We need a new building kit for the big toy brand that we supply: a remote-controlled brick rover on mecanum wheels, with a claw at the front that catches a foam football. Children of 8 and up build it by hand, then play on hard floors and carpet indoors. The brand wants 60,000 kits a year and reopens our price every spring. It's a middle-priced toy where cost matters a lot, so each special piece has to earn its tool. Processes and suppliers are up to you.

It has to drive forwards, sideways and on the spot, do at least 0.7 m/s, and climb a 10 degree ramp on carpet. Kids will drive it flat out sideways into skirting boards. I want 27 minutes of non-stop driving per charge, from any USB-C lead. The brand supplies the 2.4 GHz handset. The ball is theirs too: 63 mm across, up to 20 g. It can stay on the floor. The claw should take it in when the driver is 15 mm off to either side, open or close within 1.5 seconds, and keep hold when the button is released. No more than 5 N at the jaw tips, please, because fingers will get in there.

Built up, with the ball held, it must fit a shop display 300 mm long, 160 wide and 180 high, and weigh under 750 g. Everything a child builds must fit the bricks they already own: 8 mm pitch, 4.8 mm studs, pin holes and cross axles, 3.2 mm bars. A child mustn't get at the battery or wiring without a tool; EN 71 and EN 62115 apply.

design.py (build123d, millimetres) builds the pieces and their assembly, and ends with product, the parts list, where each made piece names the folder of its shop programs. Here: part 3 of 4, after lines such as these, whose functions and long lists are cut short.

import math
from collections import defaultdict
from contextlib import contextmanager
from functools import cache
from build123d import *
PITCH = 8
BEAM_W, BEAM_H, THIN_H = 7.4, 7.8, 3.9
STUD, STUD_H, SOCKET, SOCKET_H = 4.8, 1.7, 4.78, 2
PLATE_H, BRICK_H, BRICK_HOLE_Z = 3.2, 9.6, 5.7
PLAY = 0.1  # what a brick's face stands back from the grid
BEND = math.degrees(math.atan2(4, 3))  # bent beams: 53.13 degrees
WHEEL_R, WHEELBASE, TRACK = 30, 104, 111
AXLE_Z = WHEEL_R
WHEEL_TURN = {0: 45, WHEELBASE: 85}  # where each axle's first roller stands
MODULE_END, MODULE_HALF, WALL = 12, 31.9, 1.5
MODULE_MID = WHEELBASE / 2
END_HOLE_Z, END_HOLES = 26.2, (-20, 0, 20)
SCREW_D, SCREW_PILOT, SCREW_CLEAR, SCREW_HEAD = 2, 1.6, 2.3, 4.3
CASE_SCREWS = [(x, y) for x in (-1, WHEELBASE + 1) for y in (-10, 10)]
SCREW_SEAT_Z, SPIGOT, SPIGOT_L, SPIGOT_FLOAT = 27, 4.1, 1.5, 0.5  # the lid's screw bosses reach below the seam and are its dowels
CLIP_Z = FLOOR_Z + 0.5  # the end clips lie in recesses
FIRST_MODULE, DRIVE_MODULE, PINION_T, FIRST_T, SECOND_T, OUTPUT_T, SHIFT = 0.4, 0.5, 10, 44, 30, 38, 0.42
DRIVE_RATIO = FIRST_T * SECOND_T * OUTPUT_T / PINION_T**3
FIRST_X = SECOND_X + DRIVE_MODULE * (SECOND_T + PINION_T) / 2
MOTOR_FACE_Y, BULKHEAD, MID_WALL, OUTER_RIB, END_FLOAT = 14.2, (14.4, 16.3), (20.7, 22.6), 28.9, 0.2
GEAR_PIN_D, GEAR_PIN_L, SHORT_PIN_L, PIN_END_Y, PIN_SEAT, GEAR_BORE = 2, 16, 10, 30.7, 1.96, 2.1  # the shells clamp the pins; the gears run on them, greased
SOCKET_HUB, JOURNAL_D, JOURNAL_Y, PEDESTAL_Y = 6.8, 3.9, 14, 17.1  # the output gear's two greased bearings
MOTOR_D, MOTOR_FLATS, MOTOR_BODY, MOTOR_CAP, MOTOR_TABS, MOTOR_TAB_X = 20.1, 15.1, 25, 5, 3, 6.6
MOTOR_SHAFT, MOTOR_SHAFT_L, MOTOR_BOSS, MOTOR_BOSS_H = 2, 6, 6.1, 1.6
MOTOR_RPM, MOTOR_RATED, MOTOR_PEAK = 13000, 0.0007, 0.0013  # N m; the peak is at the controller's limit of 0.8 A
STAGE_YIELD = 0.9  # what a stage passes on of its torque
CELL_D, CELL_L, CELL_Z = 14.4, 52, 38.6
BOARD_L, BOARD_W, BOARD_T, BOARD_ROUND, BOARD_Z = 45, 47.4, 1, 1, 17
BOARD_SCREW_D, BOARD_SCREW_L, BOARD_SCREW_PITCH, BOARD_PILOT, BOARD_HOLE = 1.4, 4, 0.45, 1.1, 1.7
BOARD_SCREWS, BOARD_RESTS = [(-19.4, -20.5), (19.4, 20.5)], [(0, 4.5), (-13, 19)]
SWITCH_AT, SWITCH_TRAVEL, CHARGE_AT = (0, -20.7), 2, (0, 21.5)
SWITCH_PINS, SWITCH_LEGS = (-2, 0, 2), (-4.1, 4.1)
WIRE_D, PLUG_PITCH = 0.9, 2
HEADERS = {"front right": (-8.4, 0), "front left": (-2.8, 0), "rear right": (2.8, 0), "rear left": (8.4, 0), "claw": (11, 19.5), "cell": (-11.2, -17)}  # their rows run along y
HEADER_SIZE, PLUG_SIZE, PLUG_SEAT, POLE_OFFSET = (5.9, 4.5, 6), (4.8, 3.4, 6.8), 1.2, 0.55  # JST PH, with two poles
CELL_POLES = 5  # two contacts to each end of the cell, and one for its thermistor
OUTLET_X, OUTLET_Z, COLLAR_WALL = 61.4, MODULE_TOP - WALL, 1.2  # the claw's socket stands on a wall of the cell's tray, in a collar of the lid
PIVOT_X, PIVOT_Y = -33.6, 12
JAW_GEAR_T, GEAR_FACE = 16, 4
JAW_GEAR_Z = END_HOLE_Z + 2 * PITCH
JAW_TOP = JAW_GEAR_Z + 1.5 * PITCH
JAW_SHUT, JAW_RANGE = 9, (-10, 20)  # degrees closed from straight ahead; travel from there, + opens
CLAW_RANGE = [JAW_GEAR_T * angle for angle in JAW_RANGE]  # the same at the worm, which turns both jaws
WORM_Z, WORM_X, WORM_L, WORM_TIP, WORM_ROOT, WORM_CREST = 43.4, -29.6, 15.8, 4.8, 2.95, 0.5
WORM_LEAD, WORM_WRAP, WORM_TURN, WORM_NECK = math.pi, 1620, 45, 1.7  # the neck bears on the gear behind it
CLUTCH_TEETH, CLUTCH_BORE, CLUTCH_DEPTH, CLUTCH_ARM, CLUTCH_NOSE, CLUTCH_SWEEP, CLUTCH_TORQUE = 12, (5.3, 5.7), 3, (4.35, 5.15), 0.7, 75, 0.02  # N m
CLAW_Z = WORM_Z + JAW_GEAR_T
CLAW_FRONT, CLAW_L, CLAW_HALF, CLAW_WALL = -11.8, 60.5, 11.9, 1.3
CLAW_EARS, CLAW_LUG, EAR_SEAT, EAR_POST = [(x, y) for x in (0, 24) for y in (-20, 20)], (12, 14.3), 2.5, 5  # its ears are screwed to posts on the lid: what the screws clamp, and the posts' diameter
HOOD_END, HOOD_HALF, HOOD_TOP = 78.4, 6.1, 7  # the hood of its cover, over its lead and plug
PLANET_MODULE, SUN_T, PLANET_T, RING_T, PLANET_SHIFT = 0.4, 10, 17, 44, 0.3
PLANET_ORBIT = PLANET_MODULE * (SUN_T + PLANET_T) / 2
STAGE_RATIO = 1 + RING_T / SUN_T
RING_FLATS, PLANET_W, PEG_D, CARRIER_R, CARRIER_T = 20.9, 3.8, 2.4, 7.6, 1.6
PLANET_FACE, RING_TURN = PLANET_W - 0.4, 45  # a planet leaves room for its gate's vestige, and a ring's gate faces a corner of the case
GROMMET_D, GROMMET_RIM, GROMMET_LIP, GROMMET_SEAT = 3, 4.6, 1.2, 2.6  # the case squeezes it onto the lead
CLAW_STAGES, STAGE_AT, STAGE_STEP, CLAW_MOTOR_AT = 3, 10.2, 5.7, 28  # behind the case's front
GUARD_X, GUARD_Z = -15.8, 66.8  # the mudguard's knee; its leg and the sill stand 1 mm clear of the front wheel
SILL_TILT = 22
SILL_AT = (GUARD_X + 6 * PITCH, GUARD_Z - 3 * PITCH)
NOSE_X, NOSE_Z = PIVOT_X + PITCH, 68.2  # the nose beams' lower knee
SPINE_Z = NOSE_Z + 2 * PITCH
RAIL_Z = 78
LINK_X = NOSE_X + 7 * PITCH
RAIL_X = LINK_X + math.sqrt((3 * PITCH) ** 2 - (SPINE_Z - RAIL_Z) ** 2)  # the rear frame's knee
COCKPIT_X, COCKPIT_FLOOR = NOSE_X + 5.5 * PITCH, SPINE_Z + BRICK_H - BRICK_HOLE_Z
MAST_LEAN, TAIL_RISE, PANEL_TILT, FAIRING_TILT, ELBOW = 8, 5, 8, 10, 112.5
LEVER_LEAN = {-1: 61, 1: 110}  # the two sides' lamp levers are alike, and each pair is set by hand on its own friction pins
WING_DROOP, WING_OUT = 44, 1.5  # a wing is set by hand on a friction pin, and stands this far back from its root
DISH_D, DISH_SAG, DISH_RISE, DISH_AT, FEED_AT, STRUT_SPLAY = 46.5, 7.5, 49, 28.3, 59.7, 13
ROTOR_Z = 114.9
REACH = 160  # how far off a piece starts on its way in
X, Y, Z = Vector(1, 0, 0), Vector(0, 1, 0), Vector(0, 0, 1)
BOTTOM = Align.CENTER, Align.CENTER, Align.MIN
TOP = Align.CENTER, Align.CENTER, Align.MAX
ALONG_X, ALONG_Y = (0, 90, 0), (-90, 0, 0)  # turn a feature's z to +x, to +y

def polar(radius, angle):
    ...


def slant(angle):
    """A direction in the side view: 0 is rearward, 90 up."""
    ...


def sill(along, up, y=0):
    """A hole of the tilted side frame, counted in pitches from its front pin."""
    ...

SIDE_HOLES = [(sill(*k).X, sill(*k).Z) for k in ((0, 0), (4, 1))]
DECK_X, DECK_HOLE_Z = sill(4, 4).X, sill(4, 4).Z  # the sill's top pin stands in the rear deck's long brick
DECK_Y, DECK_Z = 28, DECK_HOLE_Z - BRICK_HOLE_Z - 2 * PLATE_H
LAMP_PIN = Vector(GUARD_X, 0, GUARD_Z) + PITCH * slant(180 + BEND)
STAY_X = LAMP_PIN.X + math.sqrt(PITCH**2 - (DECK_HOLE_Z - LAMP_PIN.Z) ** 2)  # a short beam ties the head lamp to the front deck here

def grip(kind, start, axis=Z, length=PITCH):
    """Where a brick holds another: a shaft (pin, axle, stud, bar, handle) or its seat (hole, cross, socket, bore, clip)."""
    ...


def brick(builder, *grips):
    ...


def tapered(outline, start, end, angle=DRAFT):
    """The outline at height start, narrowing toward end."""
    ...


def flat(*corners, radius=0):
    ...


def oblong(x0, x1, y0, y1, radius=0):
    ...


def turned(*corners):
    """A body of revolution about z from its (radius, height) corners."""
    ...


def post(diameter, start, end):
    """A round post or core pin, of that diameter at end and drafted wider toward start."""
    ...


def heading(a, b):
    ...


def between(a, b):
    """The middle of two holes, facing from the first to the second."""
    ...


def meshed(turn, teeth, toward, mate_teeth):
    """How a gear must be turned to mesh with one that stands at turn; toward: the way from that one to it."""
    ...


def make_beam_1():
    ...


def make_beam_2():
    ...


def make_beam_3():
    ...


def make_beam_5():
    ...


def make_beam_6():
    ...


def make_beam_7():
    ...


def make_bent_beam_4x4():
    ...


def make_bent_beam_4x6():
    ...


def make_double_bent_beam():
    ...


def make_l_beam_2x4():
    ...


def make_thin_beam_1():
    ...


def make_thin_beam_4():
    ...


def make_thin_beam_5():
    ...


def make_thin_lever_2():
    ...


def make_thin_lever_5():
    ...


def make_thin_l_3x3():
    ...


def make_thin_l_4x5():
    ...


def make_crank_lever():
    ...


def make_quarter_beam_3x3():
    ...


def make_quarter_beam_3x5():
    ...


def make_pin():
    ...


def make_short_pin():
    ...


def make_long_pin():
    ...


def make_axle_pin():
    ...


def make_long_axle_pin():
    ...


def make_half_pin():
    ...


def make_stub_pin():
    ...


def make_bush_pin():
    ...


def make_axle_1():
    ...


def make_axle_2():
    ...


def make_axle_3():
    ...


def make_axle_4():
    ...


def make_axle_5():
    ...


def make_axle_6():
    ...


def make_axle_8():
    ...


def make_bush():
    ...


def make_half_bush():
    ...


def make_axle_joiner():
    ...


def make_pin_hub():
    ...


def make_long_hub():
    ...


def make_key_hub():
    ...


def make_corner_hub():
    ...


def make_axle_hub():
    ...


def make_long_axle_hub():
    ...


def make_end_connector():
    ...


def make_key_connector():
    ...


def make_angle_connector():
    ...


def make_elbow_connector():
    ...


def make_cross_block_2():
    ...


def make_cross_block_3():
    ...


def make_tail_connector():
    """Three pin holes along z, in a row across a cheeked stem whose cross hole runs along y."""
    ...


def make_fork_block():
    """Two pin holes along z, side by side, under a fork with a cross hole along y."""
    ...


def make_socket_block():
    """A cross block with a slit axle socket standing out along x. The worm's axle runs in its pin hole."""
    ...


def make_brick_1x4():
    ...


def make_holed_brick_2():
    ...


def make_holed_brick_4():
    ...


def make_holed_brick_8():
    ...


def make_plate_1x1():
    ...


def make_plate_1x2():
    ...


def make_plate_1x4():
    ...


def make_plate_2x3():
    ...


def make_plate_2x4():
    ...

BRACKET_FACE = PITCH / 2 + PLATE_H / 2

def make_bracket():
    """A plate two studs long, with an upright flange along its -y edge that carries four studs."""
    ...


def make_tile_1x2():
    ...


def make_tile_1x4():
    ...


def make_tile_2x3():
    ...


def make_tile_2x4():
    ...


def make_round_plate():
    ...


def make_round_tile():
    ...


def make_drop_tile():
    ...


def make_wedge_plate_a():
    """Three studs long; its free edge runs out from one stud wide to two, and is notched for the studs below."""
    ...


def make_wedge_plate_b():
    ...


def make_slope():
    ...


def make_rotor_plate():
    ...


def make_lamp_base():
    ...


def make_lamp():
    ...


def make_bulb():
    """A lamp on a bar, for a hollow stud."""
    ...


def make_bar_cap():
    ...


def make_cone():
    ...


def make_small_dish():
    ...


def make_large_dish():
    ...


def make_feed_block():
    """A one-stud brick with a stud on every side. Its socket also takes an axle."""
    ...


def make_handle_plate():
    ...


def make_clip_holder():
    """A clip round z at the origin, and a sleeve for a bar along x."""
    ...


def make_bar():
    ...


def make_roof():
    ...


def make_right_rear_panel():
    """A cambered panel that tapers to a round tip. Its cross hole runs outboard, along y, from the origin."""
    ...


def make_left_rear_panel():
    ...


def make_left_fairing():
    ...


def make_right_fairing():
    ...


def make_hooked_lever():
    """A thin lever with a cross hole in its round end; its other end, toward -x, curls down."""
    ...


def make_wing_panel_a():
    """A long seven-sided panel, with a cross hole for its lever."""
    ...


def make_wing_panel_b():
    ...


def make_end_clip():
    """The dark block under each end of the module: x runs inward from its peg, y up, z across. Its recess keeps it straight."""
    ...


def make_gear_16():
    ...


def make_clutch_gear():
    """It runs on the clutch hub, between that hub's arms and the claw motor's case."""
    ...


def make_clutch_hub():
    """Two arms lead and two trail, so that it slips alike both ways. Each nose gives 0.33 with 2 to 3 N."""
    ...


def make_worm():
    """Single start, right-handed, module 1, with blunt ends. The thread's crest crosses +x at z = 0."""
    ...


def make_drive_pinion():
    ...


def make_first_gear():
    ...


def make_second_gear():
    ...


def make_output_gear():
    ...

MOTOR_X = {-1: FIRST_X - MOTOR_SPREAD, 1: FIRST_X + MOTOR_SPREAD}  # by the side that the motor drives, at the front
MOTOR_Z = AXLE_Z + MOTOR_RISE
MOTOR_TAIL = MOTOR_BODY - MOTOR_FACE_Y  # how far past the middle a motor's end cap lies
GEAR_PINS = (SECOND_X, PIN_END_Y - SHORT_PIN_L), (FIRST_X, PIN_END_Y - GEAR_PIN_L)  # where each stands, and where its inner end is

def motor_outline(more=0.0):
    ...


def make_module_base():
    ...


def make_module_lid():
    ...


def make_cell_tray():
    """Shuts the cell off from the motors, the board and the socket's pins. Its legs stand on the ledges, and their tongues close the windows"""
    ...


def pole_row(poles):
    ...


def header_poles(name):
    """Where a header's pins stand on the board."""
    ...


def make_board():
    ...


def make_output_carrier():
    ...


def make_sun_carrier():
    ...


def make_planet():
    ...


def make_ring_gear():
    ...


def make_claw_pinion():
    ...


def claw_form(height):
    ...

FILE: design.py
def claw_shell(way):
    """Half of the case, above (1) or below (-1) its axis; x runs rearward from its front."""
    inside, ring_front, motor_back = CLAW_HALF - CLAW_WALL, STAGE_AT - CARRIER_T - 0.15, CLAW_MOTOR_AT + MOTOR_BODY
    walls = [(ring_front - 1.3, inside), (ring_front + CLAW_STAGES * STAGE_STEP + 0.25, inside), (CLAW_MOTOR_AT - 1.4, inside), (CLAW_MOTOR_AT + 5, inside), (CLAW_MOTOR_AT + 16, inside), (motor_back + 0.25, 4)]
    with BuildPart(mode=Mode.PRIVATE) as shell:
        add(claw_form(way * CLAW_HALF))
        fillet(shell.edges().group_by(Axis.Z)[-1 if way > 0 else 0], 1)
        add(tapered(oblong(CLAW_WALL, CLAW_L - CLAW_WALL, -inside, inside), 0, way * (RING_FLATS / 2 + 0.05)), mode=Mode.SUBTRACT)
        add([tapered(oblong(x - 0.1, x + 1.3, -half - 0.5, half + 0.5), way * inside, 0) for x, half in walls])
        add(turned((0, 0), (SOCKET_HUB / 2 + PLAY, 0), (SOCKET_HUB / 2 + PLAY, STAGE_AT), (MOTOR_BOSS / 2 + 0.05, STAGE_AT), (MOTOR_BOSS / 2 + 0.05, motor_back + 2), (0, motor_back + 2)),
            rotation=ALONG_X, mode=Mode.SUBTRACT)
        with BuildSketch(Plane.YZ.offset(CLAW_MOTOR_AT)):
            add(motor_outline(0.1))
        extrude(amount=MOTOR_BODY, mode=Mode.SUBTRACT)
        with BuildSketch(Plane.YZ.offset(CLAW_L)):  # the lead's way out
            SlotCenterToCenter(PLUG_PITCH, GROMMET_SEAT)
        extrude(amount=-2 * CLAW_WALL, mode=Mode.SUBTRACT)
    return shell.part


CLAW_SCREWS = [(CLAW_LUG[0] - CLAW_FRONT, side * CLAW_LUG[1]) for side in (1, -1)]
LUG_H = 2


def claw_lug(y, width, depth):
    """An ear that stands out from the case's side to y."""
    with BuildSketch(mode=Mode.PRIVATE) as outline:
        with Locations((0, y)):
            Circle(width / 2)
        add(oblong(-width / 2, width / 2, *sorted((y, math.copysign(CLAW_HALF - 0.6, y)))))
    return tapered(outline.sketch, 0, depth)


@cache
def make_claw_case():
    ears = [(x - CLAW_FRONT, y) for x, y in CLAW_EARS]
    with BuildPart() as case:
        add(claw_shell(-1))
        for x, y in ears:
            with Locations((x, 0)):
                add(claw_lug(y, BEAM_W, -BEAM_H))
                add(tapered(oblong(-2.4, 2.4, *sorted((math.copysign(CLAW_HALF, y), y - math.copysign(4.1, y)))), 0, WALL - BEAM_H), mode=Mode.SUBTRACT)
            with Locations((x, y)):
                add([post(SCREW_HEAD, 0, EAR_SEAT - BEAM_H), post(SCREW_CLEAR, EAR_SEAT - BEAM_H, -BEAM_H)], mode=Mode.SUBTRACT)
        for x, y in CLAW_SCREWS:
            with Locations((x, 0)):
                add(claw_lug(y, 4.4, -BEAM_H))
            with Locations((x, y)):
                add(post(SCREW_PILOT - 0.06, 0, 1 - BEAM_H), mode=Mode.SUBTRACT)
    return brick(case)


@cache
def make_claw_cover():
    """Its hood reaches down behind the case to the lid, and shuts in the lead and its plug."""
    front, inside = CLAW_L - 0.7, HOOD_HALF - CLAW_WALL
    with BuildPart() as cover:
        add(claw_shell(1))
        with BuildPart(mode=Mode.PRIVATE) as hood:
            add(tapered(flat((front, -HOOD_HALF), (HOOD_END - 1, -HOOD_HALF), (HOOD_END, 1 - HOOD_HALF), (HOOD_END, HOOD_HALF - 1), (HOOD_END - 1, HOOD_HALF), (front, HOOD_HALF)), -CLAW_HALF, HOOD_TOP))
            add(tapered(oblong(CLAW_L - 2, HOOD_END - CLAW_WALL, -inside, inside), -CLAW_HALF, HOOD_TOP - CLAW_WALL), mode=Mode.SUBTRACT)
            add(tapered(oblong(CLAW_L - 2, CLAW_L + 0.25, -PITCH, PITCH), -CLAW_HALF, 0), mode=Mode.SUBTRACT)  # clears the case's rear wall
        add(hood.part)
        for x, y in CLAW_SCREWS:
            with Locations((x, 0)):
                add(claw_lug(y, 4.8, LUG_H))
            with Locations((x, y)):
                add(post(SCREW_CLEAR, 0, LUG_H), mode=Mode.SUBTRACT)
    return brick(cover)




@cache
def make_motor_can():
    with BuildPart() as motor:
        extrude(motor_outline(), amount=MOTOR_CAP - MOTOR_BODY)
        fillet(motor.faces().sort_by(Axis.Z)[-1].edges(), 0.9)
        with BuildSketch(Plane.XY.offset(MOTOR_CAP - MOTOR_BODY)):  # plastic end cap
            add(motor_outline(-1))
        extrude(amount=-MOTOR_CAP)
        Cylinder(MOTOR_BOSS / 2, MOTOR_BOSS_H, align=BOTTOM)
        Cylinder(MOTOR_SHAFT / 2 + 0.02, 2 * MOTOR_BOSS_H + 2, mode=Mode.SUBTRACT)
        with Locations((0, 0, -MOTOR_BODY)):
            Cylinder(MOTOR_BOSS / 2, MOTOR_TABS / 2, align=TOP)  # rear bearing
            with Locations((-MOTOR_TAB_X, 0), (MOTOR_TAB_X, 0)):
                Box(0.4, 2, MOTOR_TABS, align=TOP)  # terminals
    return brick(motor)


@cache
def make_motor_shaft():
    with BuildPart() as shaft:
        with Locations((0, 0, MOTOR_SHAFT_L)):
            Cylinder(MOTOR_SHAFT / 2, MOTOR_SHAFT_L + MOTOR_BOSS_H + 0.9, align=TOP)
        chamfer(shaft.edges().group_by(Axis.Z)[-1], 0.2)
    return brick(shaft, grip("bar", (0, 0, 0), Z, MOTOR_SHAFT_L))

def dowel(length):
    with BuildPart() as part:
        Cylinder(GEAR_PIN_D / 2, length, align=BOTTOM)
        chamfer(part.edges().filter_by(GeomType.CIRCLE), 0.2)
    return brick(part)


@cache
def make_gear_pin():
    return dowel(GEAR_PIN_L)


@cache
def make_short_gear_pin():
    return dowel(SHORT_PIN_L)


def cross_head_screw(diameter, length, point):
    """Its head is 1.9 diameters across."""
    radius = diameter / 2
    with BuildPart() as screw:
        add(turned((0, -length), (max(radius - point / 2, 0.2), -length), (radius, point - length), (radius, 0), (1.9 * radius, 0), (1.9 * radius, 0.95 * radius), (1.3 * radius, 1.65 * radius),
                   (0, 1.65 * radius)))
        with Locations((0, 0, 1.65 * radius)):
            Box(diameter, radius / 2, radius, align=TOP, mode=Mode.SUBTRACT)
            Box(radius / 2, diameter, radius, align=TOP, mode=Mode.SUBTRACT)
    return brick(screw)


@cache
def make_case_screw():
    return cross_head_screw(SCREW_D, 8, 1.6)


@cache
def make_board_screw():
    return cross_head_screw(BOARD_SCREW_D, BOARD_SCREW_L, 0.2)


@cache
def make_grommet():
    """z runs out through the claw motor's rear wall, from its outer face."""
    with BuildPart() as grommet:
        with BuildSketch(Plane.XY.offset(-CLAW_WALL - GROMMET_LIP), Plane.XY):
            SlotCenterToCenter(PLUG_PITCH, GROMMET_RIM)
        extrude(amount=GROMMET_LIP)
        with BuildSketch():
            SlotCenterToCenter(PLUG_PITCH, GROMMET_D)
        extrude(amount=-CLAW_WALL)
        with GridLocations(PLUG_PITCH, 0, 2, 1):
            Cylinder(WIRE_D / 2, PITCH, mode=Mode.SUBTRACT)
    return brick(grommet)


@cache
def make_cell():
    with BuildPart() as cell:
        Cylinder(CELL_D / 2, CELL_L)
        chamfer(cell.edges().filter_by(GeomType.CIRCLE), 0.5)
    return brick(cell)


def header(poles):
    more = (poles - 2) * PLUG_PITCH
    with BuildPart() as part:
        Box(HEADER_SIZE[0] + more, *HEADER_SIZE[1:], align=BOTTOM)
        with Locations((0, 0, PLUG_SEAT)):
            Box(PLUG_SIZE[0] + more - 0.06, PLUG_SIZE[1] + PLAY, PLUG_SIZE[2], align=BOTTOM, mode=Mode.SUBTRACT)
            with Locations((0, HEADER_SIZE[1] / 2)):
                Box(1.2, 2, PLUG_SIZE[2], align=BOTTOM, mode=Mode.SUBTRACT)  # keys the plug
        with Locations(*pole_row(poles)):
            Cylinder(0.32, 2.8, align=TOP)
    return brick(part, grip("bore", (0, 0, PLUG_SEAT), Z, 4))


def plug(poles):
    with BuildPart() as part:
        Box(PLUG_SIZE[0] + (poles - 2) * PLUG_PITCH, *PLUG_SIZE[1:], align=BOTTOM)
        with Locations((0, PLUG_SIZE[1] / 2)):
            Box(1, 1, 4, align=BOTTOM)
    return brick(part, grip("bar", (0, 0, 0), Z, 4))


@cache
def make_motor_header():
    return header(2)


@cache
def make_cell_header():
    return header(CELL_POLES)


@cache
def make_motor_plug():
    return plug(2)


@cache
def make_cell_plug():
    return plug(CELL_POLES)


@cache
def make_switch_body():
    with BuildPart() as body:
        with Locations(Location((0, 0, 2.2), (90, 0, 0))):
            Box(8.2, 4, 4.5)
            with Locations((0, 0, 0.4)):
                Box(8.6, 4.4, 3.7)  # steel frame
            with Locations((0, 0, 2.25)):
                Box(2.2 + SWITCH_TRAVEL, 1.7, 2, mode=Mode.SUBTRACT)
        with Locations(*[(x, 0, -1.2) for x in SWITCH_PINS]):
            Box(0.6, 0.4, 4)
        with Locations(*[(x, 0, -1) for x in SWITCH_LEGS]):
            Box(0.3, 1.1, 4)
    return brick(body)


@cache
def make_switch_lever():
    with BuildPart() as lever:
        with Locations(Location((-SWITCH_TRAVEL / 2, -1.3, 2.2), (90, 0, 0))):
            Box(2, 1.5, 4.95, align=BOTTOM)
    return brick(lever)


# ---- Putting it together

FITS = {("pin", "hole"): "press", ("axle", "cross"): "press", ("axle", "socket"): "press", ("stud", "socket"): "press", ("bar", "bore"): "press", ("handle", "clip"): "snap"}

WIRE_COLOURS = {1: "red", 0: "white", -1: "black"}


class Kit:
    """Collects each copy with its place and body, and the order in which the copies go together."""

    def __init__(self):
        self.places, self.kinds, self.bodies, self.grips = defaultdict(list), {}, defaultdict(list), []
        self.steps, self.joins, self.joints, self.couples, self.drives, self.cables, self.tyres = [], [], [], [], [], [], []
        self.frame, self.body = Location(), "frame"

    def world(self, at):
        return (self.frame * Pos(at)).position

    def step(self, what, way):
        """way: the side it comes from, or a list of moves from its place outward."""
        if way is None:
            self.steps.append({"put": what})
        elif isinstance(way, list):
            self.steps.append({"put": what, "path": [rounded(self.world(move) - self.frame.position) for move in way]})
        else:
            self.steps.append({"put": what, "from": rounded(self.world(way) - self.frame.position), "travel": REACH})

    def place(self, colour, make, at=(0, 0, 0), z=Z, x=X):
        """Stands a piece with its origin at a point and its z and x along two directions, and names the copy."""
        folder = make.__name__.removeprefix("make_")
        name = f"{colour} {folder}".replace("_", " ").strip().capitalize()
        where = self.frame * Plane(at, x_dir=x, z_dir=z).location
        self.kinds[name] = colour, folder
        self.places[name].append(where)
        copy = f"{name}-{len(self.places[name])}"
        self.bodies[self.body].append(copy)
        self.grips += [(kind, copy, self.body, (where * Pos(start)).position, (where * Pos(end)).position) for kind, start, end in make().grips]
        return copy

    def put(self, colour, make, at=(0, 0, 0), z=Z, x=X, way=None):
        """Places a piece and brings it in from a side; the first of a group needs none."""
        copy = self.place(colour, make, at, z, x)
        self.step([copy], way)
        return copy

    def lay(self, colour, make, at, y, angle=0, face=-1, way=None):
        """Puts a piece whose z runs across the rover, toward face; at and angle are in the side view. It comes from its own side."""
        return self.put(colour, make, (at[0], y, at[1]), face * Y, slant(angle), math.copysign(1, y) * Y if way is None and self.steps else way)

    @contextmanager
    def aside(self, name, way=None, put=True):
        outer, self.steps = self.steps, []
        yield
        outer.append({"group": name, "steps": self.steps})
        self.steps = outer
        if put:
            self.step([f"@{name}"], way)

    @contextmanager
    def at(self, where):
        outer, self.frame = self.frame, self.frame * where
        yield
        self.frame = outer

    @contextmanager
    def moving(self, body):
        outer, self.body = self.body, body
        yield
        self.body = outer

    def hinge(self, body, at, axis, **words):
        axis = self.world(axis) - self.frame.position
        self.joints.append({"name": body, "type": "hinge", "on": self.body, "moves": body, "at": rounded(self.world(at)), "axis": rounded(axis), **words})
        return self.moving(body)

    def couple(self, follows, drive, ratio, *between, **words):
        self.couples.append({"follows": follows, "drive": drive, "ratio": ratio, "between": list(between), **words})

    def drive(self, joint, ratio, *motor, slips=math.inf):
        """Every drive has three stages of gears; slips: what its clutch passes on."""
        rated, peak = (round(min(torque * ratio * STAGE_YIELD**3, slips), 3) for torque in (MOTOR_RATED, MOTOR_PEAK))
        self.drives.append({"joint": joint, "by": list(motor), "rated": rated, "peak": peak, "speed": round(6 * MOTOR_RPM / ratio)})

    def wire(self, pole, *points):
        self.cables.append({"d": WIRE_D, "finish": f"{WIRE_COLOURS[pole]} plastic", "through": [["frame", rounded(at), rounded(Vector(way).normalized())] for at, way in points]})

    def gripping(self):
        """The joins of every shaft that stands in a seat of its own body. A pin snaps into a hole of its own length."""
        found = {}
        for shaft, copy, body, start, end in self.grips:
            if shaft in {kind for kind, _ in FITS}:
                along, length = (end - start).normalized(), (end - start).length
                for seat, other, its_body, *ends in self.grips:
                    if (shaft, seat) in FITS and other != copy and its_body == body and all((at - start).cross(along).length < 0.02 for at in ends):
                        near, far = sorted((at - start).dot(along) for at in ends)
                        if min(far, length) - max(near, 0) > 1:
                            caught = shaft == "pin" and max(abs(near), abs(far - PITCH), abs(length - PITCH)) < 2 * PLAY
                            found[frozenset((copy, other))] = [copy, other, "snap" if caught else FITS[shaft, seat]]
        return list(found.values())


def rounded(vector):
    return [round(value, 4) + 0.0 for value in Vector(vector)]


def ahead(at, pitches, angle=0):
    """The hole so many pitches on from another, in the side view."""
    run, rise = polar(pitches * PITCH, angle)
    return at[0] + run, at[1] + rise


def side_view(at):
    return at.X, at.Z


SIDES = {-1: "left", 1: "right"}
CORNERS = [(f"{end} {SIDES[side]}", x, side) for end, x in (("front", 0), ("rear", WHEELBASE)) for side in SIDES]


def wheel_plane(x, side):
    """A wheel's frame: z outboard, x toward its first roller."""
    return Plane((x, side * TRACK / 2, AXLE_Z), x_dir=slant(WHEEL_TURN[x]), z_dir=side * Y)


def plug_mouths(name):
    """Where the wires enter the plug on one of the board's headers."""
    return [Vector(MODULE_MID + x, y, BOARD_Z + BOARD_T + PLUG_SEAT + PLUG_SIZE[2]) for x, y in header_poles(name)]


def build_board(kit):
    with kit.at(Pos(MODULE_MID, 0, BOARD_Z)):
        with kit.aside("board", Z):
            board = kit.put("", make_board)
            for name, at in HEADERS.items():
                kit.joins.append([kit.put("", make_cell_header if name == "cell" else make_motor_header, (*at, BOARD_T), x=Y, way=Z), board, "solder"])
            switch = kit.place("", make_switch_body, (*SWITCH_AT, BOARD_T))
            kit.joints.append({"name": "power switch", "type": "slide", "on": "frame", "moves": "power switch", "at": rounded(kit.world((*SWITCH_AT, BOARD_T))),
                               "axis": [1, 0, 0], "range": [0, SWITCH_TRAVEL]})
            with kit.moving("power switch"):
                lever = kit.place("", make_switch_lever, (*SWITCH_AT, BOARD_T))
            kit.joints[-1]["holds_by"] = [lever, switch]
            kit.step([switch, lever], Z)
            kit.joins.append([switch, board, "solder"])
        for at in BOARD_SCREWS:
            kit.put("", make_board_screw, (*at, BOARD_T), way=Z)


def plug_in(kit, name):
    x, y = HEADERS[name]
    kit.put("", make_cell_plug if name == "cell" else make_motor_plug, (MODULE_MID + x, y, BOARD_Z + BOARD_T + PLUG_SEAT), x=Y, way=Z)


def build_wheel_drive(kit, corner, x, side):
    """Motor, two compound gears and the output gear of one wheel."""
    inward = 1 if x == 0 else -1
    plane = Plane((x, 0, AXLE_Z), x_dir=inward * X, z_dir=side * Y)
    motor_x = MOTOR_X[side * inward]
    motor_at = plane.to_local_coords(Vector(x + inward * motor_x, 0, MOTOR_Z))
    first_spoke = plane.to_local_coords(plane.origin + wheel_plane(x, side).x_dir)
    up = plane.to_local_coords(plane.origin + Z)
    wheel, turn, axis = f"{corner} wheel", heading((0, 0), tuple(first_spoke)), side * Z
    with kit.at(plane.location), kit.aside(f"{corner} drive", up):
        with kit.hinge(wheel, (0, 0, 0), axis):
            driven = kit.put("", make_output_gear, x=polar(1, turn))
        before, teeth = wheel, OUTPUT_T
        for (name, make, make_its_pin, own), (at, pin_y) in zip((("second", make_second_gear, make_short_gear_pin, SECOND_T), ("first", make_first_gear, make_gear_pin, FIRST_T)), GEAR_PINS):
            body, turn = f"{corner} {name} gear", meshed(turn, teeth, 0, PINION_T)
            with kit.aside(body, X):
                kit.put("", make_its_pin, (at, 0, pin_y))
                with kit.hinge(body, (at, 0, 0), axis):
                    gear = kit.put("", make, (at, 0, 0), x=polar(1, turn), way=Z)
            kit.couple(body, before, -teeth / PINION_T, gear, driven)
            before, teeth, driven = body, own, gear
        toward, rotor = heading((FIRST_X, 0), tuple(motor_at)), f"{corner} rotor"
        with kit.aside(f"{corner} motor", [Vector(polar(2, toward)), REACH * up]):
            can = kit.place("", make_motor_can, motor_at + Z * MOTOR_FACE_Y, x=Y)
            with kit.hinge(rotor, motor_at, axis):
                shaft = kit.place("", make_motor_shaft, motor_at + Z * MOTOR_FACE_Y)
                kit.step([can, shaft], None)
                pinion = kit.put("", make_drive_pinion, motor_at, x=polar(1, meshed(turn, teeth, toward, PINION_T)), way=Z)
    kit.couple(rotor, before, -teeth / PINION_T, pinion, driven)
    kit.drive(wheel, DRIVE_RATIO, can, shaft)
    for pole, mouth in zip((-1, 1), sorted(plug_mouths(corner), key=lambda at: side * at.Y)):
        back, arch = -side * Y, mouth.Z + 3 * WIRE_D + 0.3

        def lane(along, z):
            return Vector(x + inward * along, 0, z) + (MOTOR_TAIL + MOTOR_TABS / 2 + 0.5 * pole) * back

        way = [(lane(motor_x, MOTOR_Z + pole * MOTOR_TAB_X), inward * X)]
        if motor_x < FIRST_X:  # down between the motors, and under the inner one
            low = MOTOR_Z - MOTOR_D / 2 - 1.5
            way += [(lane(FIRST_X - 2 + pole, AXLE_Z - 2.5 + pole), inward * X - (2 + pole) * Z), (lane(FIRST_X + 5, low), inward * X), (lane(MOTOR_X[1] + 9, low), inward * X)]
        else:
            way += [(lane(motor_x + 5.5, MOTOR_Z + pole * MOTOR_TAB_X), inward * X), (lane(motor_x + 9.7, MOTOR_Z + 4 * pole - 2) - 3.5 * back, -back - (pole > 0) * Z)]
        kit.wire(pole, *way, (Vector(mouth.X - inward * (motor_x > FIRST_X), mouth.Y, arch) + 3 * back, -back), (mouth, -Z))


def build_module(kit):
    kit.put("Grey", make_module_base)
    build_board(kit)
    for corner in CORNERS:
        build_wheel_drive(kit, *corner)
    for name, *_ in CORNERS:
        plug_in(kit, name)
    kit.put("Grey", make_cell_tray, way=Z)
    kit.put("", make_cell, (MODULE_MID, 0, CELL_Z), Y, way=Z)
    plug_in(kit, "cell")
    plug_in(kit, "claw")  # with the lid held beside the base, on its long lead
    outlet = Vector(OUTLET_X, 0, OUTLET_Z)
    with kit.aside("lid", Z):
        lid = kit.put("Grey", make_module_lid)
        kit.joins.append([kit.put("", make_motor_header, outlet, x=-Y, way=-Z), lid, "press"])
    for at in CASE_SCREWS:
        kit.put("", make_case_screw, (*at, SCREW_SEAT_Z), -Z, way=-Z)
    for x, inward in ((0, X), (WHEELBASE, -X)):
        kit.put("Dark grey", make_end_clip, (x, 0, CLIP_Z), inward.cross(Z), inward, -Z)
    for pole, mouth in zip((1, 1, 0, -1, -1), plug_mouths("cell")):
        leaves = Vector(MODULE_MID, mouth.Y - 3, CELL_Z) + CELL_D / 2 * slant(160)
        kit.wire(pole, (leaves, -X), (Vector(mouth.X, mouth.Y - 2, CELL_Z - 2), -Z), (mouth, -Z))
    for pole, mouth in zip((-1, 1), plug_mouths("claw")):
        pin = outlet + Vector(POLE_OFFSET, pole * PLUG_PITCH / 2, -2.6)
        lane, high, low = OUTLET_X + 1.4 + 0.5 * pole, OUTLET_Z - 5.8, MOTOR_Z - 2
        kit.wire(pole, (pin, -Z), (Vector(lane, -5, high), -Y), (Vector(lane, -17, high), -Y), (Vector(lane, -17, low), Y), (Vector(lane, 14, low), Y), (mouth, -Z))
        tab = Vector(CLAW_FRONT + CLAW_MOTOR_AT + MOTOR_BODY + MOTOR_TABS - 0.5, pole * MOTOR_TAB_X, CLAW_Z)
        top = outlet + Vector(POLE_OFFSET, pole * PLUG_PITCH / 2, PLUG_SEAT + PLUG_SIZE[2])
        kit.wire(pole, (tab, -pole * Y), *[(Vector(CLAW_FRONT + CLAW_L + x, top.Y, CLAW_Z), X) for x in (-CLAW_WALL - GROMMET_LIP, GROMMET_LIP)],
                 (top + Vector(-5, 0, 8.5), X), (top, -Z))  # slack for the plug to lift out, under the cover's hood
    return outlet


def build_claw_motor(kit, turn, outlet):
    """The planetary stages behind the output socket, which stands at turn, and the clutch in front of it. The case is screwed to the lid first."""
    on_axis = Plane((0, 0, 0), x_dir=Y, z_dir=X).location
    with kit.at(Pos(CLAW_FRONT, 0, CLAW_Z)):
        case = kit.put("Grey", make_claw_case, way=Z)
        for x, y in CLAW_EARS:
            kit.put("", make_case_screw, (x - CLAW_FRONT, y, EAR_SEAT - BEAM_H), way=Z)
        with kit.at(on_axis):
            with kit.aside("claw gearing", Y):
                with kit.hinge("claw output", (0, 0, 0), Z):
                    kit.put("", make_output_carrier, x=polar(1, turn))
                    output_turn = turn
                carrier = "claw output"
                for stage in range(CLAW_STAGES):
                    face, planets = STAGE_AT + stage * STAGE_STEP, []
                    ring = kit.put("", make_ring_gear, (0, 0, face - CARRIER_T + STAGE_STEP / 2 - 0.05), x=polar(1, RING_TURN), way=Z)
                    for k in range(3):
                        orbit, body = turn + 120 * k, f"planet {3 * stage + k + 1}"
                        at, spin = (*polar(PLANET_ORBIT, orbit), face + 0.15), orbit - orbit * RING_T / PLANET_T
                        with kit.moving(carrier), kit.hinge(body, at, Z):
                            planets.append(kit.put("", make_planet, at, x=polar(1, spin), way=Z))
                        kit.couple(body, carrier, -RING_T / PLANET_T, planets[-1], ring, planet=True)
                    turn = meshed(spin, PLANET_T, orbit + 180, SUN_T)
                    if stage < CLAW_STAGES - 1:
                        sun_body = f"sun carrier {stage + 1}"
                        with kit.hinge(sun_body, (0, 0, 0), Z):
                            sun = kit.put("", make_sun_carrier, (0, 0, stage * STAGE_STEP), x=polar(1, turn), way=Z)
                    else:
                        sun_body = "claw rotor"
                        with kit.aside("claw can", Z):
                            can = kit.place("", make_motor_can, (0, 0, CLAW_MOTOR_AT), -Z)
                            with kit.hinge(sun_body, (0, 0, 0), Z):
                                shaft = kit.place("", make_motor_shaft, (0, 0, CLAW_MOTOR_AT), -Z)
                                kit.step([can, shaft], None)
                                sun = kit.put("", make_claw_pinion, x=polar(1, turn), way=-Z)
                    kit.couple(sun_body, carrier, STAGE_RATIO, sun, planets[0], planet=True)
                    carrier = sun_body
        grommet = kit.put("", make_grommet, (CLAW_L, 0, 0), X, Y, Z)
        kit.put("", make_motor_plug, outlet + PLUG_SEAT * Z - Vector(CLAW_FRONT, 0, CLAW_Z), x=-Y, way=Z)
        cover = kit.put("Grey", make_claw_cover, way=Z)
        kit.joins += [[grommet, shell, "clamp"] for shell in (case, cover)]
        for at in CLAW_SCREWS:
            kit.put("", make_case_screw, (*at, LUG_H), way=Z)
        with kit.at(on_axis), kit.moving("claw output"):
            kit.put("Red", make_axle_2, (0, 0, -PITCH - 0.2), x=polar(1, output_turn), way=-Z)
            with kit.aside("clutch", -Z):
                gear = kit.put("Grey", make_clutch_gear, (0, 0, -PITCH / 2 - 0.2), x=polar(1, output_turn))
                kit.put("", make_clutch_hub, (0, 0, -PITCH / 2 - 0.2), x=polar(1, output_turn), way=-Z)
    kit.drive("claw", STAGE_RATIO**CLAW_STAGES, can, shaft, slips=CLUTCH_TORQUE)  # at the worm; the jaws turn 16 times slower, and the worm locks them
    return gear


def build_nose(kit):
    """The worm, and the bracket that carries it and the jaws' pivots."""
    front, post_x = -MODULE_END, PIVOT_X - PITCH
    for x, out, colour, make, blocks in ((front - 4, -X, "White", make_axle_4, 12), (WHEELBASE + MODULE_END + 4, X, "Grey", make_axle_3, 8)):
        with kit.aside("front bracket" if x < 0 else "rear bracket", out):
            kit.put(colour, make_key_hub, (x, 0, END_HOLE_Z), Y, -out)
            kit.put("Black", make, (x, -blocks - 4, END_HOLE_Z), Y, way=-Y)
            for side in SIDES:
                if blocks > PITCH:
                    kit.lay("Grey", make_half_bush, (x, END_HOLE_Z), side * 6)
                kit.put(colour, make_cross_block_2, (x, side * blocks, END_HOLE_Z), X, Z, side * Y)
    worm_x = Vector(0, *polar(1, WORM_TURN))
    with kit.aside("worm shaft", -X), kit.hinge("claw", (0, 0, WORM_Z), X, range=CLAW_RANGE):
        kit.put("Grey", make_axle_5, (post_x - 3.4, 0, WORM_Z), X, worm_x)
        worm = kit.put("Black", make_worm, (WORM_X, 0, WORM_Z), X, worm_x, -X)
        gear = kit.put("Green", make_gear_16, (front - 4, 0, WORM_Z), X, worm_x, X)
    with kit.aside("nose bracket", -X):
        kit.put("Grey", make_beam_6, (PIVOT_X, -20, END_HOLE_Z + PITCH), Z, Y)
        for side in SIDES:
            kit.put("Grey", make_corner_hub, (PIVOT_X, side * 4, END_HOLE_Z), -Y, Z, -Z)
            kit.put("Black", make_pin, (PIVOT_X, side * 20, END_HOLE_Z + 4), way=-Z)
            kit.put("Grey", make_end_connector, (PIVOT_X, side * 20, END_HOLE_Z), way=-Z)
            kit.put("Red", make_axle_2, (PIVOT_X + 4, side * 20, END_HOLE_Z), X, Z, X)
            kit.put("Grey", make_bush_pin, (front, side * 20, END_HOLE_Z), X, Z, X)
        with kit.aside("nose post", -X):
            kit.put("White", make_fork_block, (post_x, 0, END_HOLE_Z), -X, Z)
            kit.put("Grey", make_socket_block, (post_x, 0, END_HOLE_Z + PITCH), -X, Z, Z)
            kit.put("Red", make_axle_2, (post_x, -PITCH, END_HOLE_Z + PITCH), Y, way=-Y)
            kit.put("Black", make_axle_2, (post_x, 0, NOSE_Z - 2.5 * PITCH), way=Z)
    return worm, gear


def build_jaw(kit, side, worm):
    """Four layers of beams. In the jaw's frame the pivot is the origin, and its top is z = 0."""
    name = f"{SIDES[side]} jaw"
    flip = -side * Z  # a bent beam is turned over for the other jaw

    def way(angle):
        forward, outward = polar(1, angle)
        return Vector(-forward, side * outward, 0)

    legs = way(90), way(90 - BEND), way(90 - 2 * BEND)
    corner = 2 * PITCH * way(0)
    elbow = corner + 3 * PITCH * legs[0]
    wrist = elbow + 3 * PITCH * legs[1]
    layer = [-(k + 0.5) * PITCH * Z for k in range(4)]
    with kit.at(Location((PIVOT_X, side * PIVOT_Y, JAW_TOP), side * JAW_SHUT)), kit.hinge(name, (0, 0, 0), -side * Z):
        gear = kit.put("Grey", make_gear_16, (0, 0, JAW_GEAR_Z - JAW_TOP), way=side * Y)
        with kit.aside(name, -X):
            kit.put("White", make_bent_beam_4x4, wrist + layer[0], flip, -legs[1])
            for at in (elbow + 2 * PITCH * legs[1], wrist + PITCH * legs[2]):
                kit.put("Dark blue", make_long_pin, at - PITCH * Z, -Z, legs[1], -Z)
            kit.put("Grey", make_long_axle_pin, wrist + 3 * PITCH * legs[2] - PITCH * Z, -Z, legs[2], -Z)
            for colour, k in (("Azure", 1), ("White", 2)):
                kit.put(colour, make_bent_beam_4x4, elbow + layer[k], flip, -legs[0], -Z)
                kit.put(colour, make_beam_5, wrist + PITCH * legs[2] + layer[k], Z, legs[2], -Z)
            kit.put("Dark blue", make_long_pin, corner + PITCH * legs[0] - PITCH * Z, -Z, way=Z)
            kit.put("Grey", make_long_axle_pin, corner + 2 * PITCH * legs[0] - PITCH * Z, -Z, way=Z)
            for depth in (6, 2):
                kit.put("White", make_thin_l_3x3, corner - depth * Z, -flip, X, Z)
            kit.put("Black", make_axle_3, corner, -Z, way=Z)
            kit.put("Dark blue", make_pin, elbow + PITCH * legs[1] - 3 * PITCH * Z, way=-Z)
            kit.put("Azure", make_bent_beam_4x4, wrist + layer[3], flip, -legs[1], -Z)
            kit.put("Grey", make_axle_4, elbow, -Z, legs[1], Z)
        kit.put("Black", make_axle_4, (0, 0, 0), -Z, way=Z)
        kit.put("Grey", make_bush, layer[3], way=-Z)
    kit.couple(name, "claw", 1 / JAW_GEAR_T, gear, worm)


def build_spine(kit):
    """The two nose beams, with the white dish and the links to the rear frame."""
    knee, brick_at = (NOSE_X, NOSE_Z), (NOSE_X + 5 * PITCH, SPINE_Z)
    dish_at = NOSE_X + 4 * PITCH / 3, NOSE_Z + 4 * PITCH / 3
    holes = ahead(knee, -1, 90), knee, dish_at, ahead(brick_at, -1)
    with kit.aside("spine", Z):
        kit.lay("Grey", make_double_bent_beam, knee, -PITCH)
        for at in holes:
            kit.lay("Black" if at in (knee, dish_at) else "Dark blue", make_long_pin, at, -4, face=1, way=Y)
        kit.put("Grey", make_cross_block_3, (PIVOT_X - PITCH, 0, NOSE_Z - PITCH), Y, X, Y)
        kit.lay("Black", make_beam_1, knee, 0, way=Y)
        kit.lay("Black", make_axle_hub, dish_at, 0, 135, way=Y)
        kit.put("Black", make_holed_brick_4, (brick_at[0], 0, SPINE_Z - BRICK_HOLE_Z), way=Y)
        kit.lay("Grey", make_double_bent_beam, knee, PITCH)
        crown = Vector(dish_at[0], 0, dish_at[1]) + (1.5 * PITCH + 0.9) * slant(135)
        kit.put("White", make_small_dish, crown, slant(135), Y, slant(135))
        kit.put("Clear blue", make_cone, crown, slant(135), Y, slant(135))
        front, rear = (LINK_X, SPINE_Z), (RAIL_X, RAIL_Z)
        for side, hand in SIDES.items():
            kit.lay("Dark blue", make_long_pin, front, side * 12, face=side)
            with kit.aside(f"{hand} link", side * Y):
                kit.lay("Azure", make_thin_beam_4, front, side * 14, heading(front, rear))
                kit.lay("Black", make_long_pin, rear, side * 16, face=-side)
                kit.lay("Grey", make_thin_beam_1, rear, side * 10, way=-side * Y)
                kit.lay("Black", make_beam_1, rear, side * 4, way=-side * Y)
            kit.lay("Grey", make_thin_beam_1, front, side * 18)


def build_barrel(kit, side):
    """A row of connectors along x, most of them on pins in holes of the spine."""
    hand, inward = SIDES[side], -side * Y
    ring = [Vector(LINK_X - k * PITCH, side * 24, SPINE_Z) for k in range(6)]
    for k in (1, 2, 4):
        into_brick = k == (1 if side < 0 else 2)  # one pin from each side also holds the brick between the nose beams
        kit.lay("Black", make_long_axle_pin if into_brick else make_axle_pin, side_view(ring[k]), side * 12, face=-side)
    kit.lay("Black", make_bush_pin, side_view(ring[5]), side * 12, face=-side)
    with kit.aside(f"{hand} breech", side * Y):
        kit.lay("Grey", make_pin_hub, side_view(ring[0]), ring[0].Y, 180)
        kit.put("Black", make_end_connector, ring[1], X, inward, -X)
    kit.lay("Azure", make_bar_cap, side_view(ring[0]), side * 28, face=side)
    with kit.aside(f"{hand} barrel", side * Y):
        kit.put("Black", make_long_pin, ring[2] - PITCH / 2 * X, -X, Z)
        for k, make, way in ((2, make_end_connector, X), (3, make_beam_1, -X), (4, make_end_connector, -X)):
            kit.put("Black", make, ring[k], X, inward, way)
    with kit.aside(f"{hand} muzzle", side * Y):
        kit.put("Black", make_elbow_connector, ring[5], -side * X, inward.rotate(Axis.X, side * ELBOW))
        kit.put("Black", make_half_pin, ring[5] - PITCH / 2 * X, X, Z, -X)
        kit.put("Orange", make_cone, ring[5] - (PITCH / 2 + PLAY) * X, -X, Z, -X)


def build_cockpit(kit):
    """Quarter beams on a core of plates and bricks"""
    level = [Vector(COCKPIT_X, 0, COCKPIT_FLOOR + k * PLATE_H) for k in range(7)]
    hinge = COCKPIT_X + 1.5 * PITCH, level[3].Z + BRICK_HOLE_Z
    corner = ahead(hinge, -1, 90)
    lens = level[1] + PITCH * Z - (1.5 * PITCH + BRACKET_FACE) * X
    with kit.aside("cockpit", Z):
        kit.put("Black", make_plate_1x2, level[0] + PITCH / 2 * X)
        kit.put("Black", make_plate_2x3, level[1] + PITCH / 2 * X, way=Z)
        kit.put("Black", make_plate_2x4, level[2], way=Z)
        kit.put("Black", make_bracket, level[1] - 1.5 * PITCH * X, x=-Y, way=-Z)
        for side in SIDES:
            kit.put("Black", make_holed_brick_2, level[3] + PITCH * (X + side * Y / 2), way=Z)
        kit.put("White", make_roof, level[6], way=Z)
        kit.put("White", make_round_plate, lens, -X, Z, -X)
        kit.put("Clear orange", make_round_tile, lens - PLATE_H * X, -X, Z, -X)
        for side, hand in SIDES.items():
            kit.lay("Black", make_short_pin, hinge, side * PITCH, face=side)
            with kit.aside(f"{hand} cockpit side", side * Y):
                kit.lay("Black", make_quarter_beam_3x5, corner, side * 10, 180, 1)
                kit.lay("Azure", make_quarter_beam_3x3, ahead(corner, -1), side * 14, 180, 1)
                kit.lay("Black", make_half_pin, ahead(corner, -2), side * 16, face=-side)
                kit.lay("Blue", make_axle_1, ahead(corner, -1), side * 16, face=-side)
                kit.lay("Black", make_drop_tile, ahead(corner, -2), side * (16 + PLAY), 45, side)


def rail(k):
    """A hole of the rear frame, counted from its knee."""
    return ahead((RAIL_X, RAIL_Z), k)

def build_rear_frame(kit):
    deck_z, panel_at, tail_root = RAIL_Z + 1.5 * PITCH, ahead(rail(8), 3, 90), ahead(rail(8), 1, 90)
    tail_at = ahead(tail_root, 2.5, TAIL_RISE)
    with kit.aside("rear frame", Z):
        kit.lay("Black", make_key_connector, rail(7), 0, 90)
        for side, hand in SIDES.items():
            kit.lay("Black", make_long_axle_pin, rail(7), side * 8, face=side)
            with kit.aside(f"{hand} rear beam", side * Y):
                kit.lay("Grey", make_thin_lever_5, rail(8), side * 6, 90)
                kit.lay("Dark blue", make_long_axle_pin, rail(8), side * 8, face=side)
                kit.lay("Grey", make_beam_7, rail(3), side * 12)
        kit.lay("Red", make_axle_2, ahead(rail(8), 4, 90), -PITCH, face=1)
        kit.lay("Black", make_angle_connector, rail(5), 0, 180 - DISH_RISE, way=Z)
        kit.lay("Black", make_axle_6, rail(5), -3 * PITCH, face=1)
        for side, hand in SIDES.items():
            y = side * 20
            kit.lay("Black", make_short_pin, tail_root, side * 8, face=-side)
            with kit.aside(f"{hand} tail arm", side * Y):
                along = slant(TAIL_RISE)
                kit.lay("Grey", make_long_axle_hub, tail_root, side * 12, TAIL_RISE)
                kit.put("Grey", make_half_bush, Vector(tail_root[0], side * 12, tail_root[1]) + 0.75 * PITCH * along, along, Y, along)
                kit.lay("Grey", make_end_connector, tail_at, side * 12, 180 + TAIL_RISE, way=along)
            with kit.aside(f"{hand} deck", side * Y):
                kit.put("Grey", make_beam_5, (rail(5)[0], y, deck_z))
                for k in (6, 8):
                    kit.lay("Black", make_long_hub, rail(k), y, 90, way=-Z)
                kit.lay("Grey", make_pin_hub, (rail(5)[0], deck_z + PITCH), y, -90, way=Z)
            kit.lay("Blue", make_axle_pin, panel_at, side * 8, PANEL_TILT, -side)
            kit.put("White", make_left_rear_panel if side < 0 else make_right_rear_panel, (panel_at[0], side * 8, panel_at[1]), slant(90 + PANEL_TILT), slant(PANEL_TILT), side * Y)
            with kit.aside(f"{hand} rear post", side * Y):
                foot = ahead(rail(7), -2, 90)
                kit.lay("Black", make_beam_3, foot, y, 90)
                kit.lay("Black", make_pin, foot, side * 24)
                kit.lay("Black", make_long_hub, foot, side * 28, -90)
            with kit.aside(f"{hand} tail lamps", side * Y):
                up, back = slant(90 + TAIL_RISE), slant(TAIL_RISE)
                stem = Vector(tail_at[0], y, tail_at[1])
                bar = stem + PITCH * up
                kit.put("Grey", make_tail_connector, stem, back, up)
                kit.lay("Grey", make_axle_pin, tail_at, side * 16, TAIL_RISE, -side, -side * Y)
                for k in (-1, 0, 1):
                    kit.put("Black", make_half_pin, bar + PITCH * (k * Y + back / 2), -back, up, back)
                    kit.put("Red", make_lamp, bar + PITCH * k * Y + (PITCH / 2 + PLAY) * back, back, up, back)
        kit.lay("Dark blue", make_long_pin, rail(9), 16, face=1)
        kit.lay("Black", make_beam_1, rail(9), 20)
        with kit.aside("mast", Y):
            foot, up = Vector(rail(9)[0], 28, RAIL_Z), slant(90 - MAST_LEAN)
            kit.lay("Grey", make_end_connector, rail(9), foot.Y, 90 - MAST_LEAN)
            kit.put("Black", make_axle_8, foot + 4 * up, up, Y, up)
            kit.put("Grey", make_bush, foot + 7 * PITCH * up, up, Y, up)
            kit.put("Orange", make_axle_joiner, foot + 8.5 * PITCH * up, up, Y, up)
    for side, hand in SIDES.items():
        with kit.aside(f"{hand} front post", Z):
            foot = ahead(rail(1), -2, 90)
            kit.lay("Grey", make_l_beam_2x4, rail(1), side * 12, 0, 1)
            kit.lay("Black", make_pin, foot, side * 16)
            kit.lay("Black", make_long_hub, foot, side * 20, -90)


def build_decks(kit, side):
    """Three stacks on the lid's studs: plain bricks under the wide tile, a short holed brick for the lamp stay, and the long brick under the narrow tile."""
    hand, onto_studs = SIDES[side], [3 * Z, side * REACH * Y]

    def stack(colour, make, x, plates, y=DECK_Y, way=Z):
        kit.put(colour, make, (x, side * y, DECK_Z + plates * PLATE_H), way=way if kit.steps else None)

    with kit.aside(f"{hand} front deck", onto_studs):
        middle = STAY_X + 3.5 * PITCH
        for plates in (0, 3):
            stack("Grey", make_brick_1x4, middle, plates)
        stack("White", make_tile_2x4, middle, 6, DECK_Y - PITCH / 2)
        for make, x, plates in ((make_plate_1x4, middle, 5), (make_plate_1x1, middle - 1.5 * PITCH, 4)):  # over the claw motor's ears
            stack("Grey", make, x, plates, DECK_Y - PITCH, -Z)
    with kit.aside(f"{hand} lamp stay", onto_studs):
        stay = STAY_X, DECK_HOLE_Z
        for make, plates in ((make_plate_1x2, 0), (make_plate_1x2, 1), (make_holed_brick_2, 2), (make_tile_1x2, 5)):
            stack("Grey", make, STAY_X + PITCH / 2, plates)
        kit.lay("Black", make_pin, stay, side * 24, way=-side * Y)
        kit.lay("White", make_beam_2, stay, side * 20, heading(stay, side_view(LAMP_PIN)), way=-side * Y)
        kit.lay("Black", make_pin, side_view(LAMP_PIN), side * 24)
    with kit.aside(f"{hand} rear deck", onto_studs):
        for plates in (0, 1):
            stack("Grey", make_plate_1x4, DECK_X - 3 * PITCH, plates)
        stack("Grey", make_holed_brick_8, DECK_X - PITCH, 2)
        for make, plates in ((make_plate_1x4, 5), (make_plate_1x4, 6), (make_tile_1x4, 7)):
            stack("White", make, DECK_X - 2 * PITCH, plates)
        for make, plates in ((make_plate_1x1, 5), (make_slope, 6)):
            stack("White", make, DECK_X - 4.5 * PITCH, plates)


def build_rails(kit):
    """The bent beams that tie the rear frame to the spine, and the decks and lamp levers outside them."""
    for side in SIDES:
        for k in (1, 3, 4):
            kit.lay("Black", make_pin, rail(k), side * 16)
        kit.lay("Grey", make_bent_beam_4x6, rail(0), side * 20, 0, 1)
        build_decks(kit, side)
        lean = LEVER_LEAN[side]
        for k in (2, 6):
            kit.lay("Blue", make_long_axle_pin, rail(k), side * 24, lean, -side)
        with kit.aside(f"{SIDES[side]} lamp levers", side * Y):
            kit.lay("Azure", make_thin_beam_5, ahead(rail(2), 2, lean), side * 30)
            for k in (2, 6):
                kit.lay("Black", make_half_pin, ahead(rail(k), 2, lean), side * 32, face=-side)
                kit.lay("Black", make_crank_lever, rail(k), side * 26, lean, side, -side * Y)
                kit.lay("Black", make_stub_pin, ahead(rail(k), 3, lean), side * 28, face=-side)
                kit.lay("Red", make_lamp, ahead(rail(k), 3, lean), side * (28 + PLAY), face=side)


def build_aerials(kit):
    out, crown = slant(180 - DISH_RISE), DISH_AT - DISH_SAG - 2
    with kit.at(Plane((rail(5)[0], 0, RAIL_Z), x_dir=Y, z_dir=out).location), kit.aside("dish", Z):
        kit.put("Black", make_axle_4, (0, 0, 4))
        kit.put("Black", make_large_dish, (0, 0, crown), -Z, way=Z)
        kit.put("Black", make_axle_joiner, (0, 0, 4.5 * PITCH), way=Z)
        kit.put("Black", make_axle_4, (0, 0, 4.5 * PITCH), way=Z)
        with kit.at(Pos(0, 0, FEED_AT)), kit.aside("feed", Z):
            kit.put("Grey", make_feed_block)
            for k in range(4):
                with kit.at(Rot(0, 0, 90 * k)), kit.aside(f"strut {k + 1}", X):
                    seat = Vector(BEAM_H / 2, 0, BRICK_HOLE_Z)
                    handle, down = seat + X * PLATE_H / 2 - Z * PITCH, slant(STRUT_SPLAY - 90)
                    kit.put("Black", make_handle_plate, seat, X, -Z)
                    kit.put("Grey", make_clip_holder, handle, Y, down, down)
                    kit.put("Azure", make_bar, handle + 7 * down, down, Y, down)
    with kit.at(Pos(rail(7)[0], 0, 0)), kit.aside("rotor", Z):
        kit.put("Black", make_axle_2, (0, 0, RAIL_Z + 4))
        kit.put("Black", make_axle_joiner, (0, 0, ROTOR_Z - 2 * PITCH), way=Z)
        kit.put("Black", make_axle_3, (0, 0, ROTOR_Z - 1.75 * PITCH), way=Z)
        kit.put("Grey", make_bush, (0, 0, ROTOR_Z - PITCH / 2), way=Z)
        for k in range(2):
            kit.put("Azure", make_rotor_plate, (0, 0, ROTOR_Z + k * PLATE_H), x=-X, way=Z)
        for k in range(3):
            at = Vector(*polar(2 * PITCH, 180 + 120 * k), ROTOR_Z + 2 * PLATE_H)
            kit.put("Orange", make_lamp_base, at, way=Z)
            kit.put("Orange", make_bulb, at + Z * (PLATE_H + STUD_H), way=Z)


def build_wing(kit, side):
    """In the wing's frame its front black axle is the z axis, and the panels' faces are z = 0."""
    hand, foot = SIDES[side], (DECK_X + PITCH, DECK_HOLE_Z)
    root = Vector(foot[0], side * 36, foot[1] + PITCH)
    up, out = (Vector(0, *polar(1, angle - side * WING_DROOP)) for angle in (90, 90 - side * 90))
    pivot, inward = root + (PITCH + WING_OUT) * X, -side * Y
    kit.lay("Black", make_pin, foot, side * 32)
    with kit.aside(f"{hand} wing root", side * Y):
        kit.put("Azure", make_cross_block_2, root, Y, -Z)
        kit.put("Blue", make_axle_pin, pivot - PITCH / 2 * X, X, Z, X)
        with kit.aside(f"{hand} wing", X), kit.at(Plane(pivot + PITCH * (2 * up + out), x_dir=X, z_dir=up).location):
            kit.put("Grey", make_cross_block_2, (0, 0, -2 * PITCH), X, inward)
            kit.put("Black", make_axle_4, (0, 0, -3 * PITCH), way=Z)
            kit.put("Grey", make_half_bush, (0, 0, -10), way=Z)
            for k, along in enumerate((-X, X)):
                at, aside = k * PITCH * X, inward if k == 0 else -inward
                with kit.aside(f"{hand} wing {('nose', 'tail')[k]}", Z, put=k == 0):
                    kit.put("Azure", make_thin_lever_2, at - 6 * Z, Z, along)
                    kit.put("Red", make_axle_1, at + PITCH * (along - Z), way=Z)
                    kit.put("Azure", make_hooked_lever, at + PITCH * along, Z, -along, Z)
                    if k:
                        kit.put("Black", make_axle_2, at - PITCH * Z, way=Z)
                    kit.put("Grey", make_half_bush, at - 2 * Z, way=Z)
                    kit.put("Azure", make_thin_lever_2, at + 2 * Z, Z, aside, Z)
                    kit.put("Azure", make_axle_1, at + PITCH * (aside - Z / 2), way=Z)
                    kit.put("White", make_wing_panel_a if side < 0 else make_wing_panel_b, at + PITCH * aside, Z, -along, -Z)
                    if k:
                        kit.put("Grey", make_thin_lever_2, at + 6 * Z, Z, -X, Z)
            kit.step([f"@{hand} wing tail"], Z)


def build_side(kit, side):
    """Mudguard, head lamp and sill, pinned to the lid and the decks; then the fairing and the wing."""
    knee, down, hand = (GUARD_X, GUARD_Z), 180 + BEND, SIDES[side]
    corner, fairing_at = ahead(knee, 6), (DECK_X - 2 * PITCH, DECK_HOLE_Z)
    with kit.aside(f"{hand} side", side * Y):
        kit.lay("Grey", make_beam_5, knee, side * 36)
        for colour, make, k in (("Black", make_pin, 0), ("Dark blue", make_pin, 2), ("Grey", make_axle_pin, 3), ("Grey", make_axle_pin, 4)):
            kit.lay(colour, make, ahead(knee, k), side * 40, face=-side)
        for y in (42, 46):
            kit.lay("Grey", make_thin_l_3x3, corner, side * y, 180)
        for colour, make, at in (("Dark blue", make_pin, ahead(knee, 5)), ("Blue", make_axle_pin, corner), ("Black", make_pin, ahead(corner, -1, 90)), ("Blue", make_axle_pin, ahead(corner, -2, 90))):
            kit.lay(colour, make, at, side * 40, face=-side, way=-side * Y)
        kit.lay("Grey", make_l_beam_2x4, corner, side * 36, 180, way=-side * Y)
        kit.lay("Blue", make_long_pin, SILL_AT, side * 40, face=-side)
        kit.lay("Grey", make_bent_beam_4x4, knee, side * 44, 0, 1)
        with kit.aside(f"{hand} head lamp", -side * Y):
            along, out = slant(down), slant(down - 90)
            seat = Vector(GUARD_X, side * 36, GUARD_Z) + (BRICK_H - BRICK_HOLE_Z) * out
            kit.put("Grey", make_holed_brick_2, seat + 1.5 * PITCH * along - BRICK_H * out, out, along)
            kit.lay("Black", make_pin, ahead(knee, 1, down), side * 40)
            kit.lay("Black", make_pin, ahead(knee, 2, down), side * 32, way=-side * Y)
            kit.lay("Grey", make_beam_3, ahead(knee, 1, down), side * 28, down, way=-side * Y)
            wedges = (make_wedge_plate_a, make_wedge_plate_b)[::-side]
            kit.put("Grey", wedges[0], seat + 2 * PITCH * along, out, along, out)
            with kit.aside(f"{hand} lamp glass", out):
                kit.put("Grey", wedges[1], seat + 2 * PITCH * along - side * PITCH * Y, out, along)
                kit.put("Clear blue", make_tile_2x3, seat + 2 * PITCH * along - side * PITCH / 2 * Y + PLATE_H * out, out, along, out)
        kit.lay("Grey", make_bush, ahead(knee, 3, down), side * 36, down, way=slant(down))
        kit.lay("Red", make_axle_3, ahead(knee, 3, down), side * 48, down, -side)
        with kit.aside(f"{hand} sill", side * Y):
            for y in (34, 38):
                kit.lay("Grey", make_thin_l_4x5, side_view(sill(4, 0)), side * y, 180 - SILL_TILT, 1)
            for colour, hole in (("Blue", (1, 0)), ("Black", (2, 0)), ("Black", (3, 0)), ("Blue", (4, 0)), ("Black", (4, 2))):
                kit.lay(colour, make_pin, side_view(sill(*hole)), side * 40)
            kit.lay("Dark blue", make_long_pin, (DECK_X, DECK_HOLE_Z), side * 40, face=-side)
            kit.lay("Black", make_pin, SIDE_HOLES[1], side * 32, way=-side * Y)
            for make, hole, angle in ((make_beam_3, (0, 0), 0), (make_beam_1, (3, 0), 0), (make_beam_5, (4, 0), 90)):
                kit.lay("Grey", make, side_view(sill(*hole)), side * 44, angle - SILL_TILT)
    kit.lay("Black", make_pin, fairing_at, side * 32)
    with kit.aside(f"{hand} fairing", side * Y):
        up, top = slant(90 - FAIRING_TILT), ahead(fairing_at, 1.5, 90 - FAIRING_TILT)
        kit.lay("Grey", make_pin_hub, fairing_at, side * 36, 90 - FAIRING_TILT)
        kit.put("Grey", make_left_fairing if side < 0 else make_right_fairing, (top[0], side * 36, top[1]), up, slant(-FAIRING_TILT), up)
    build_wing(kit, side)
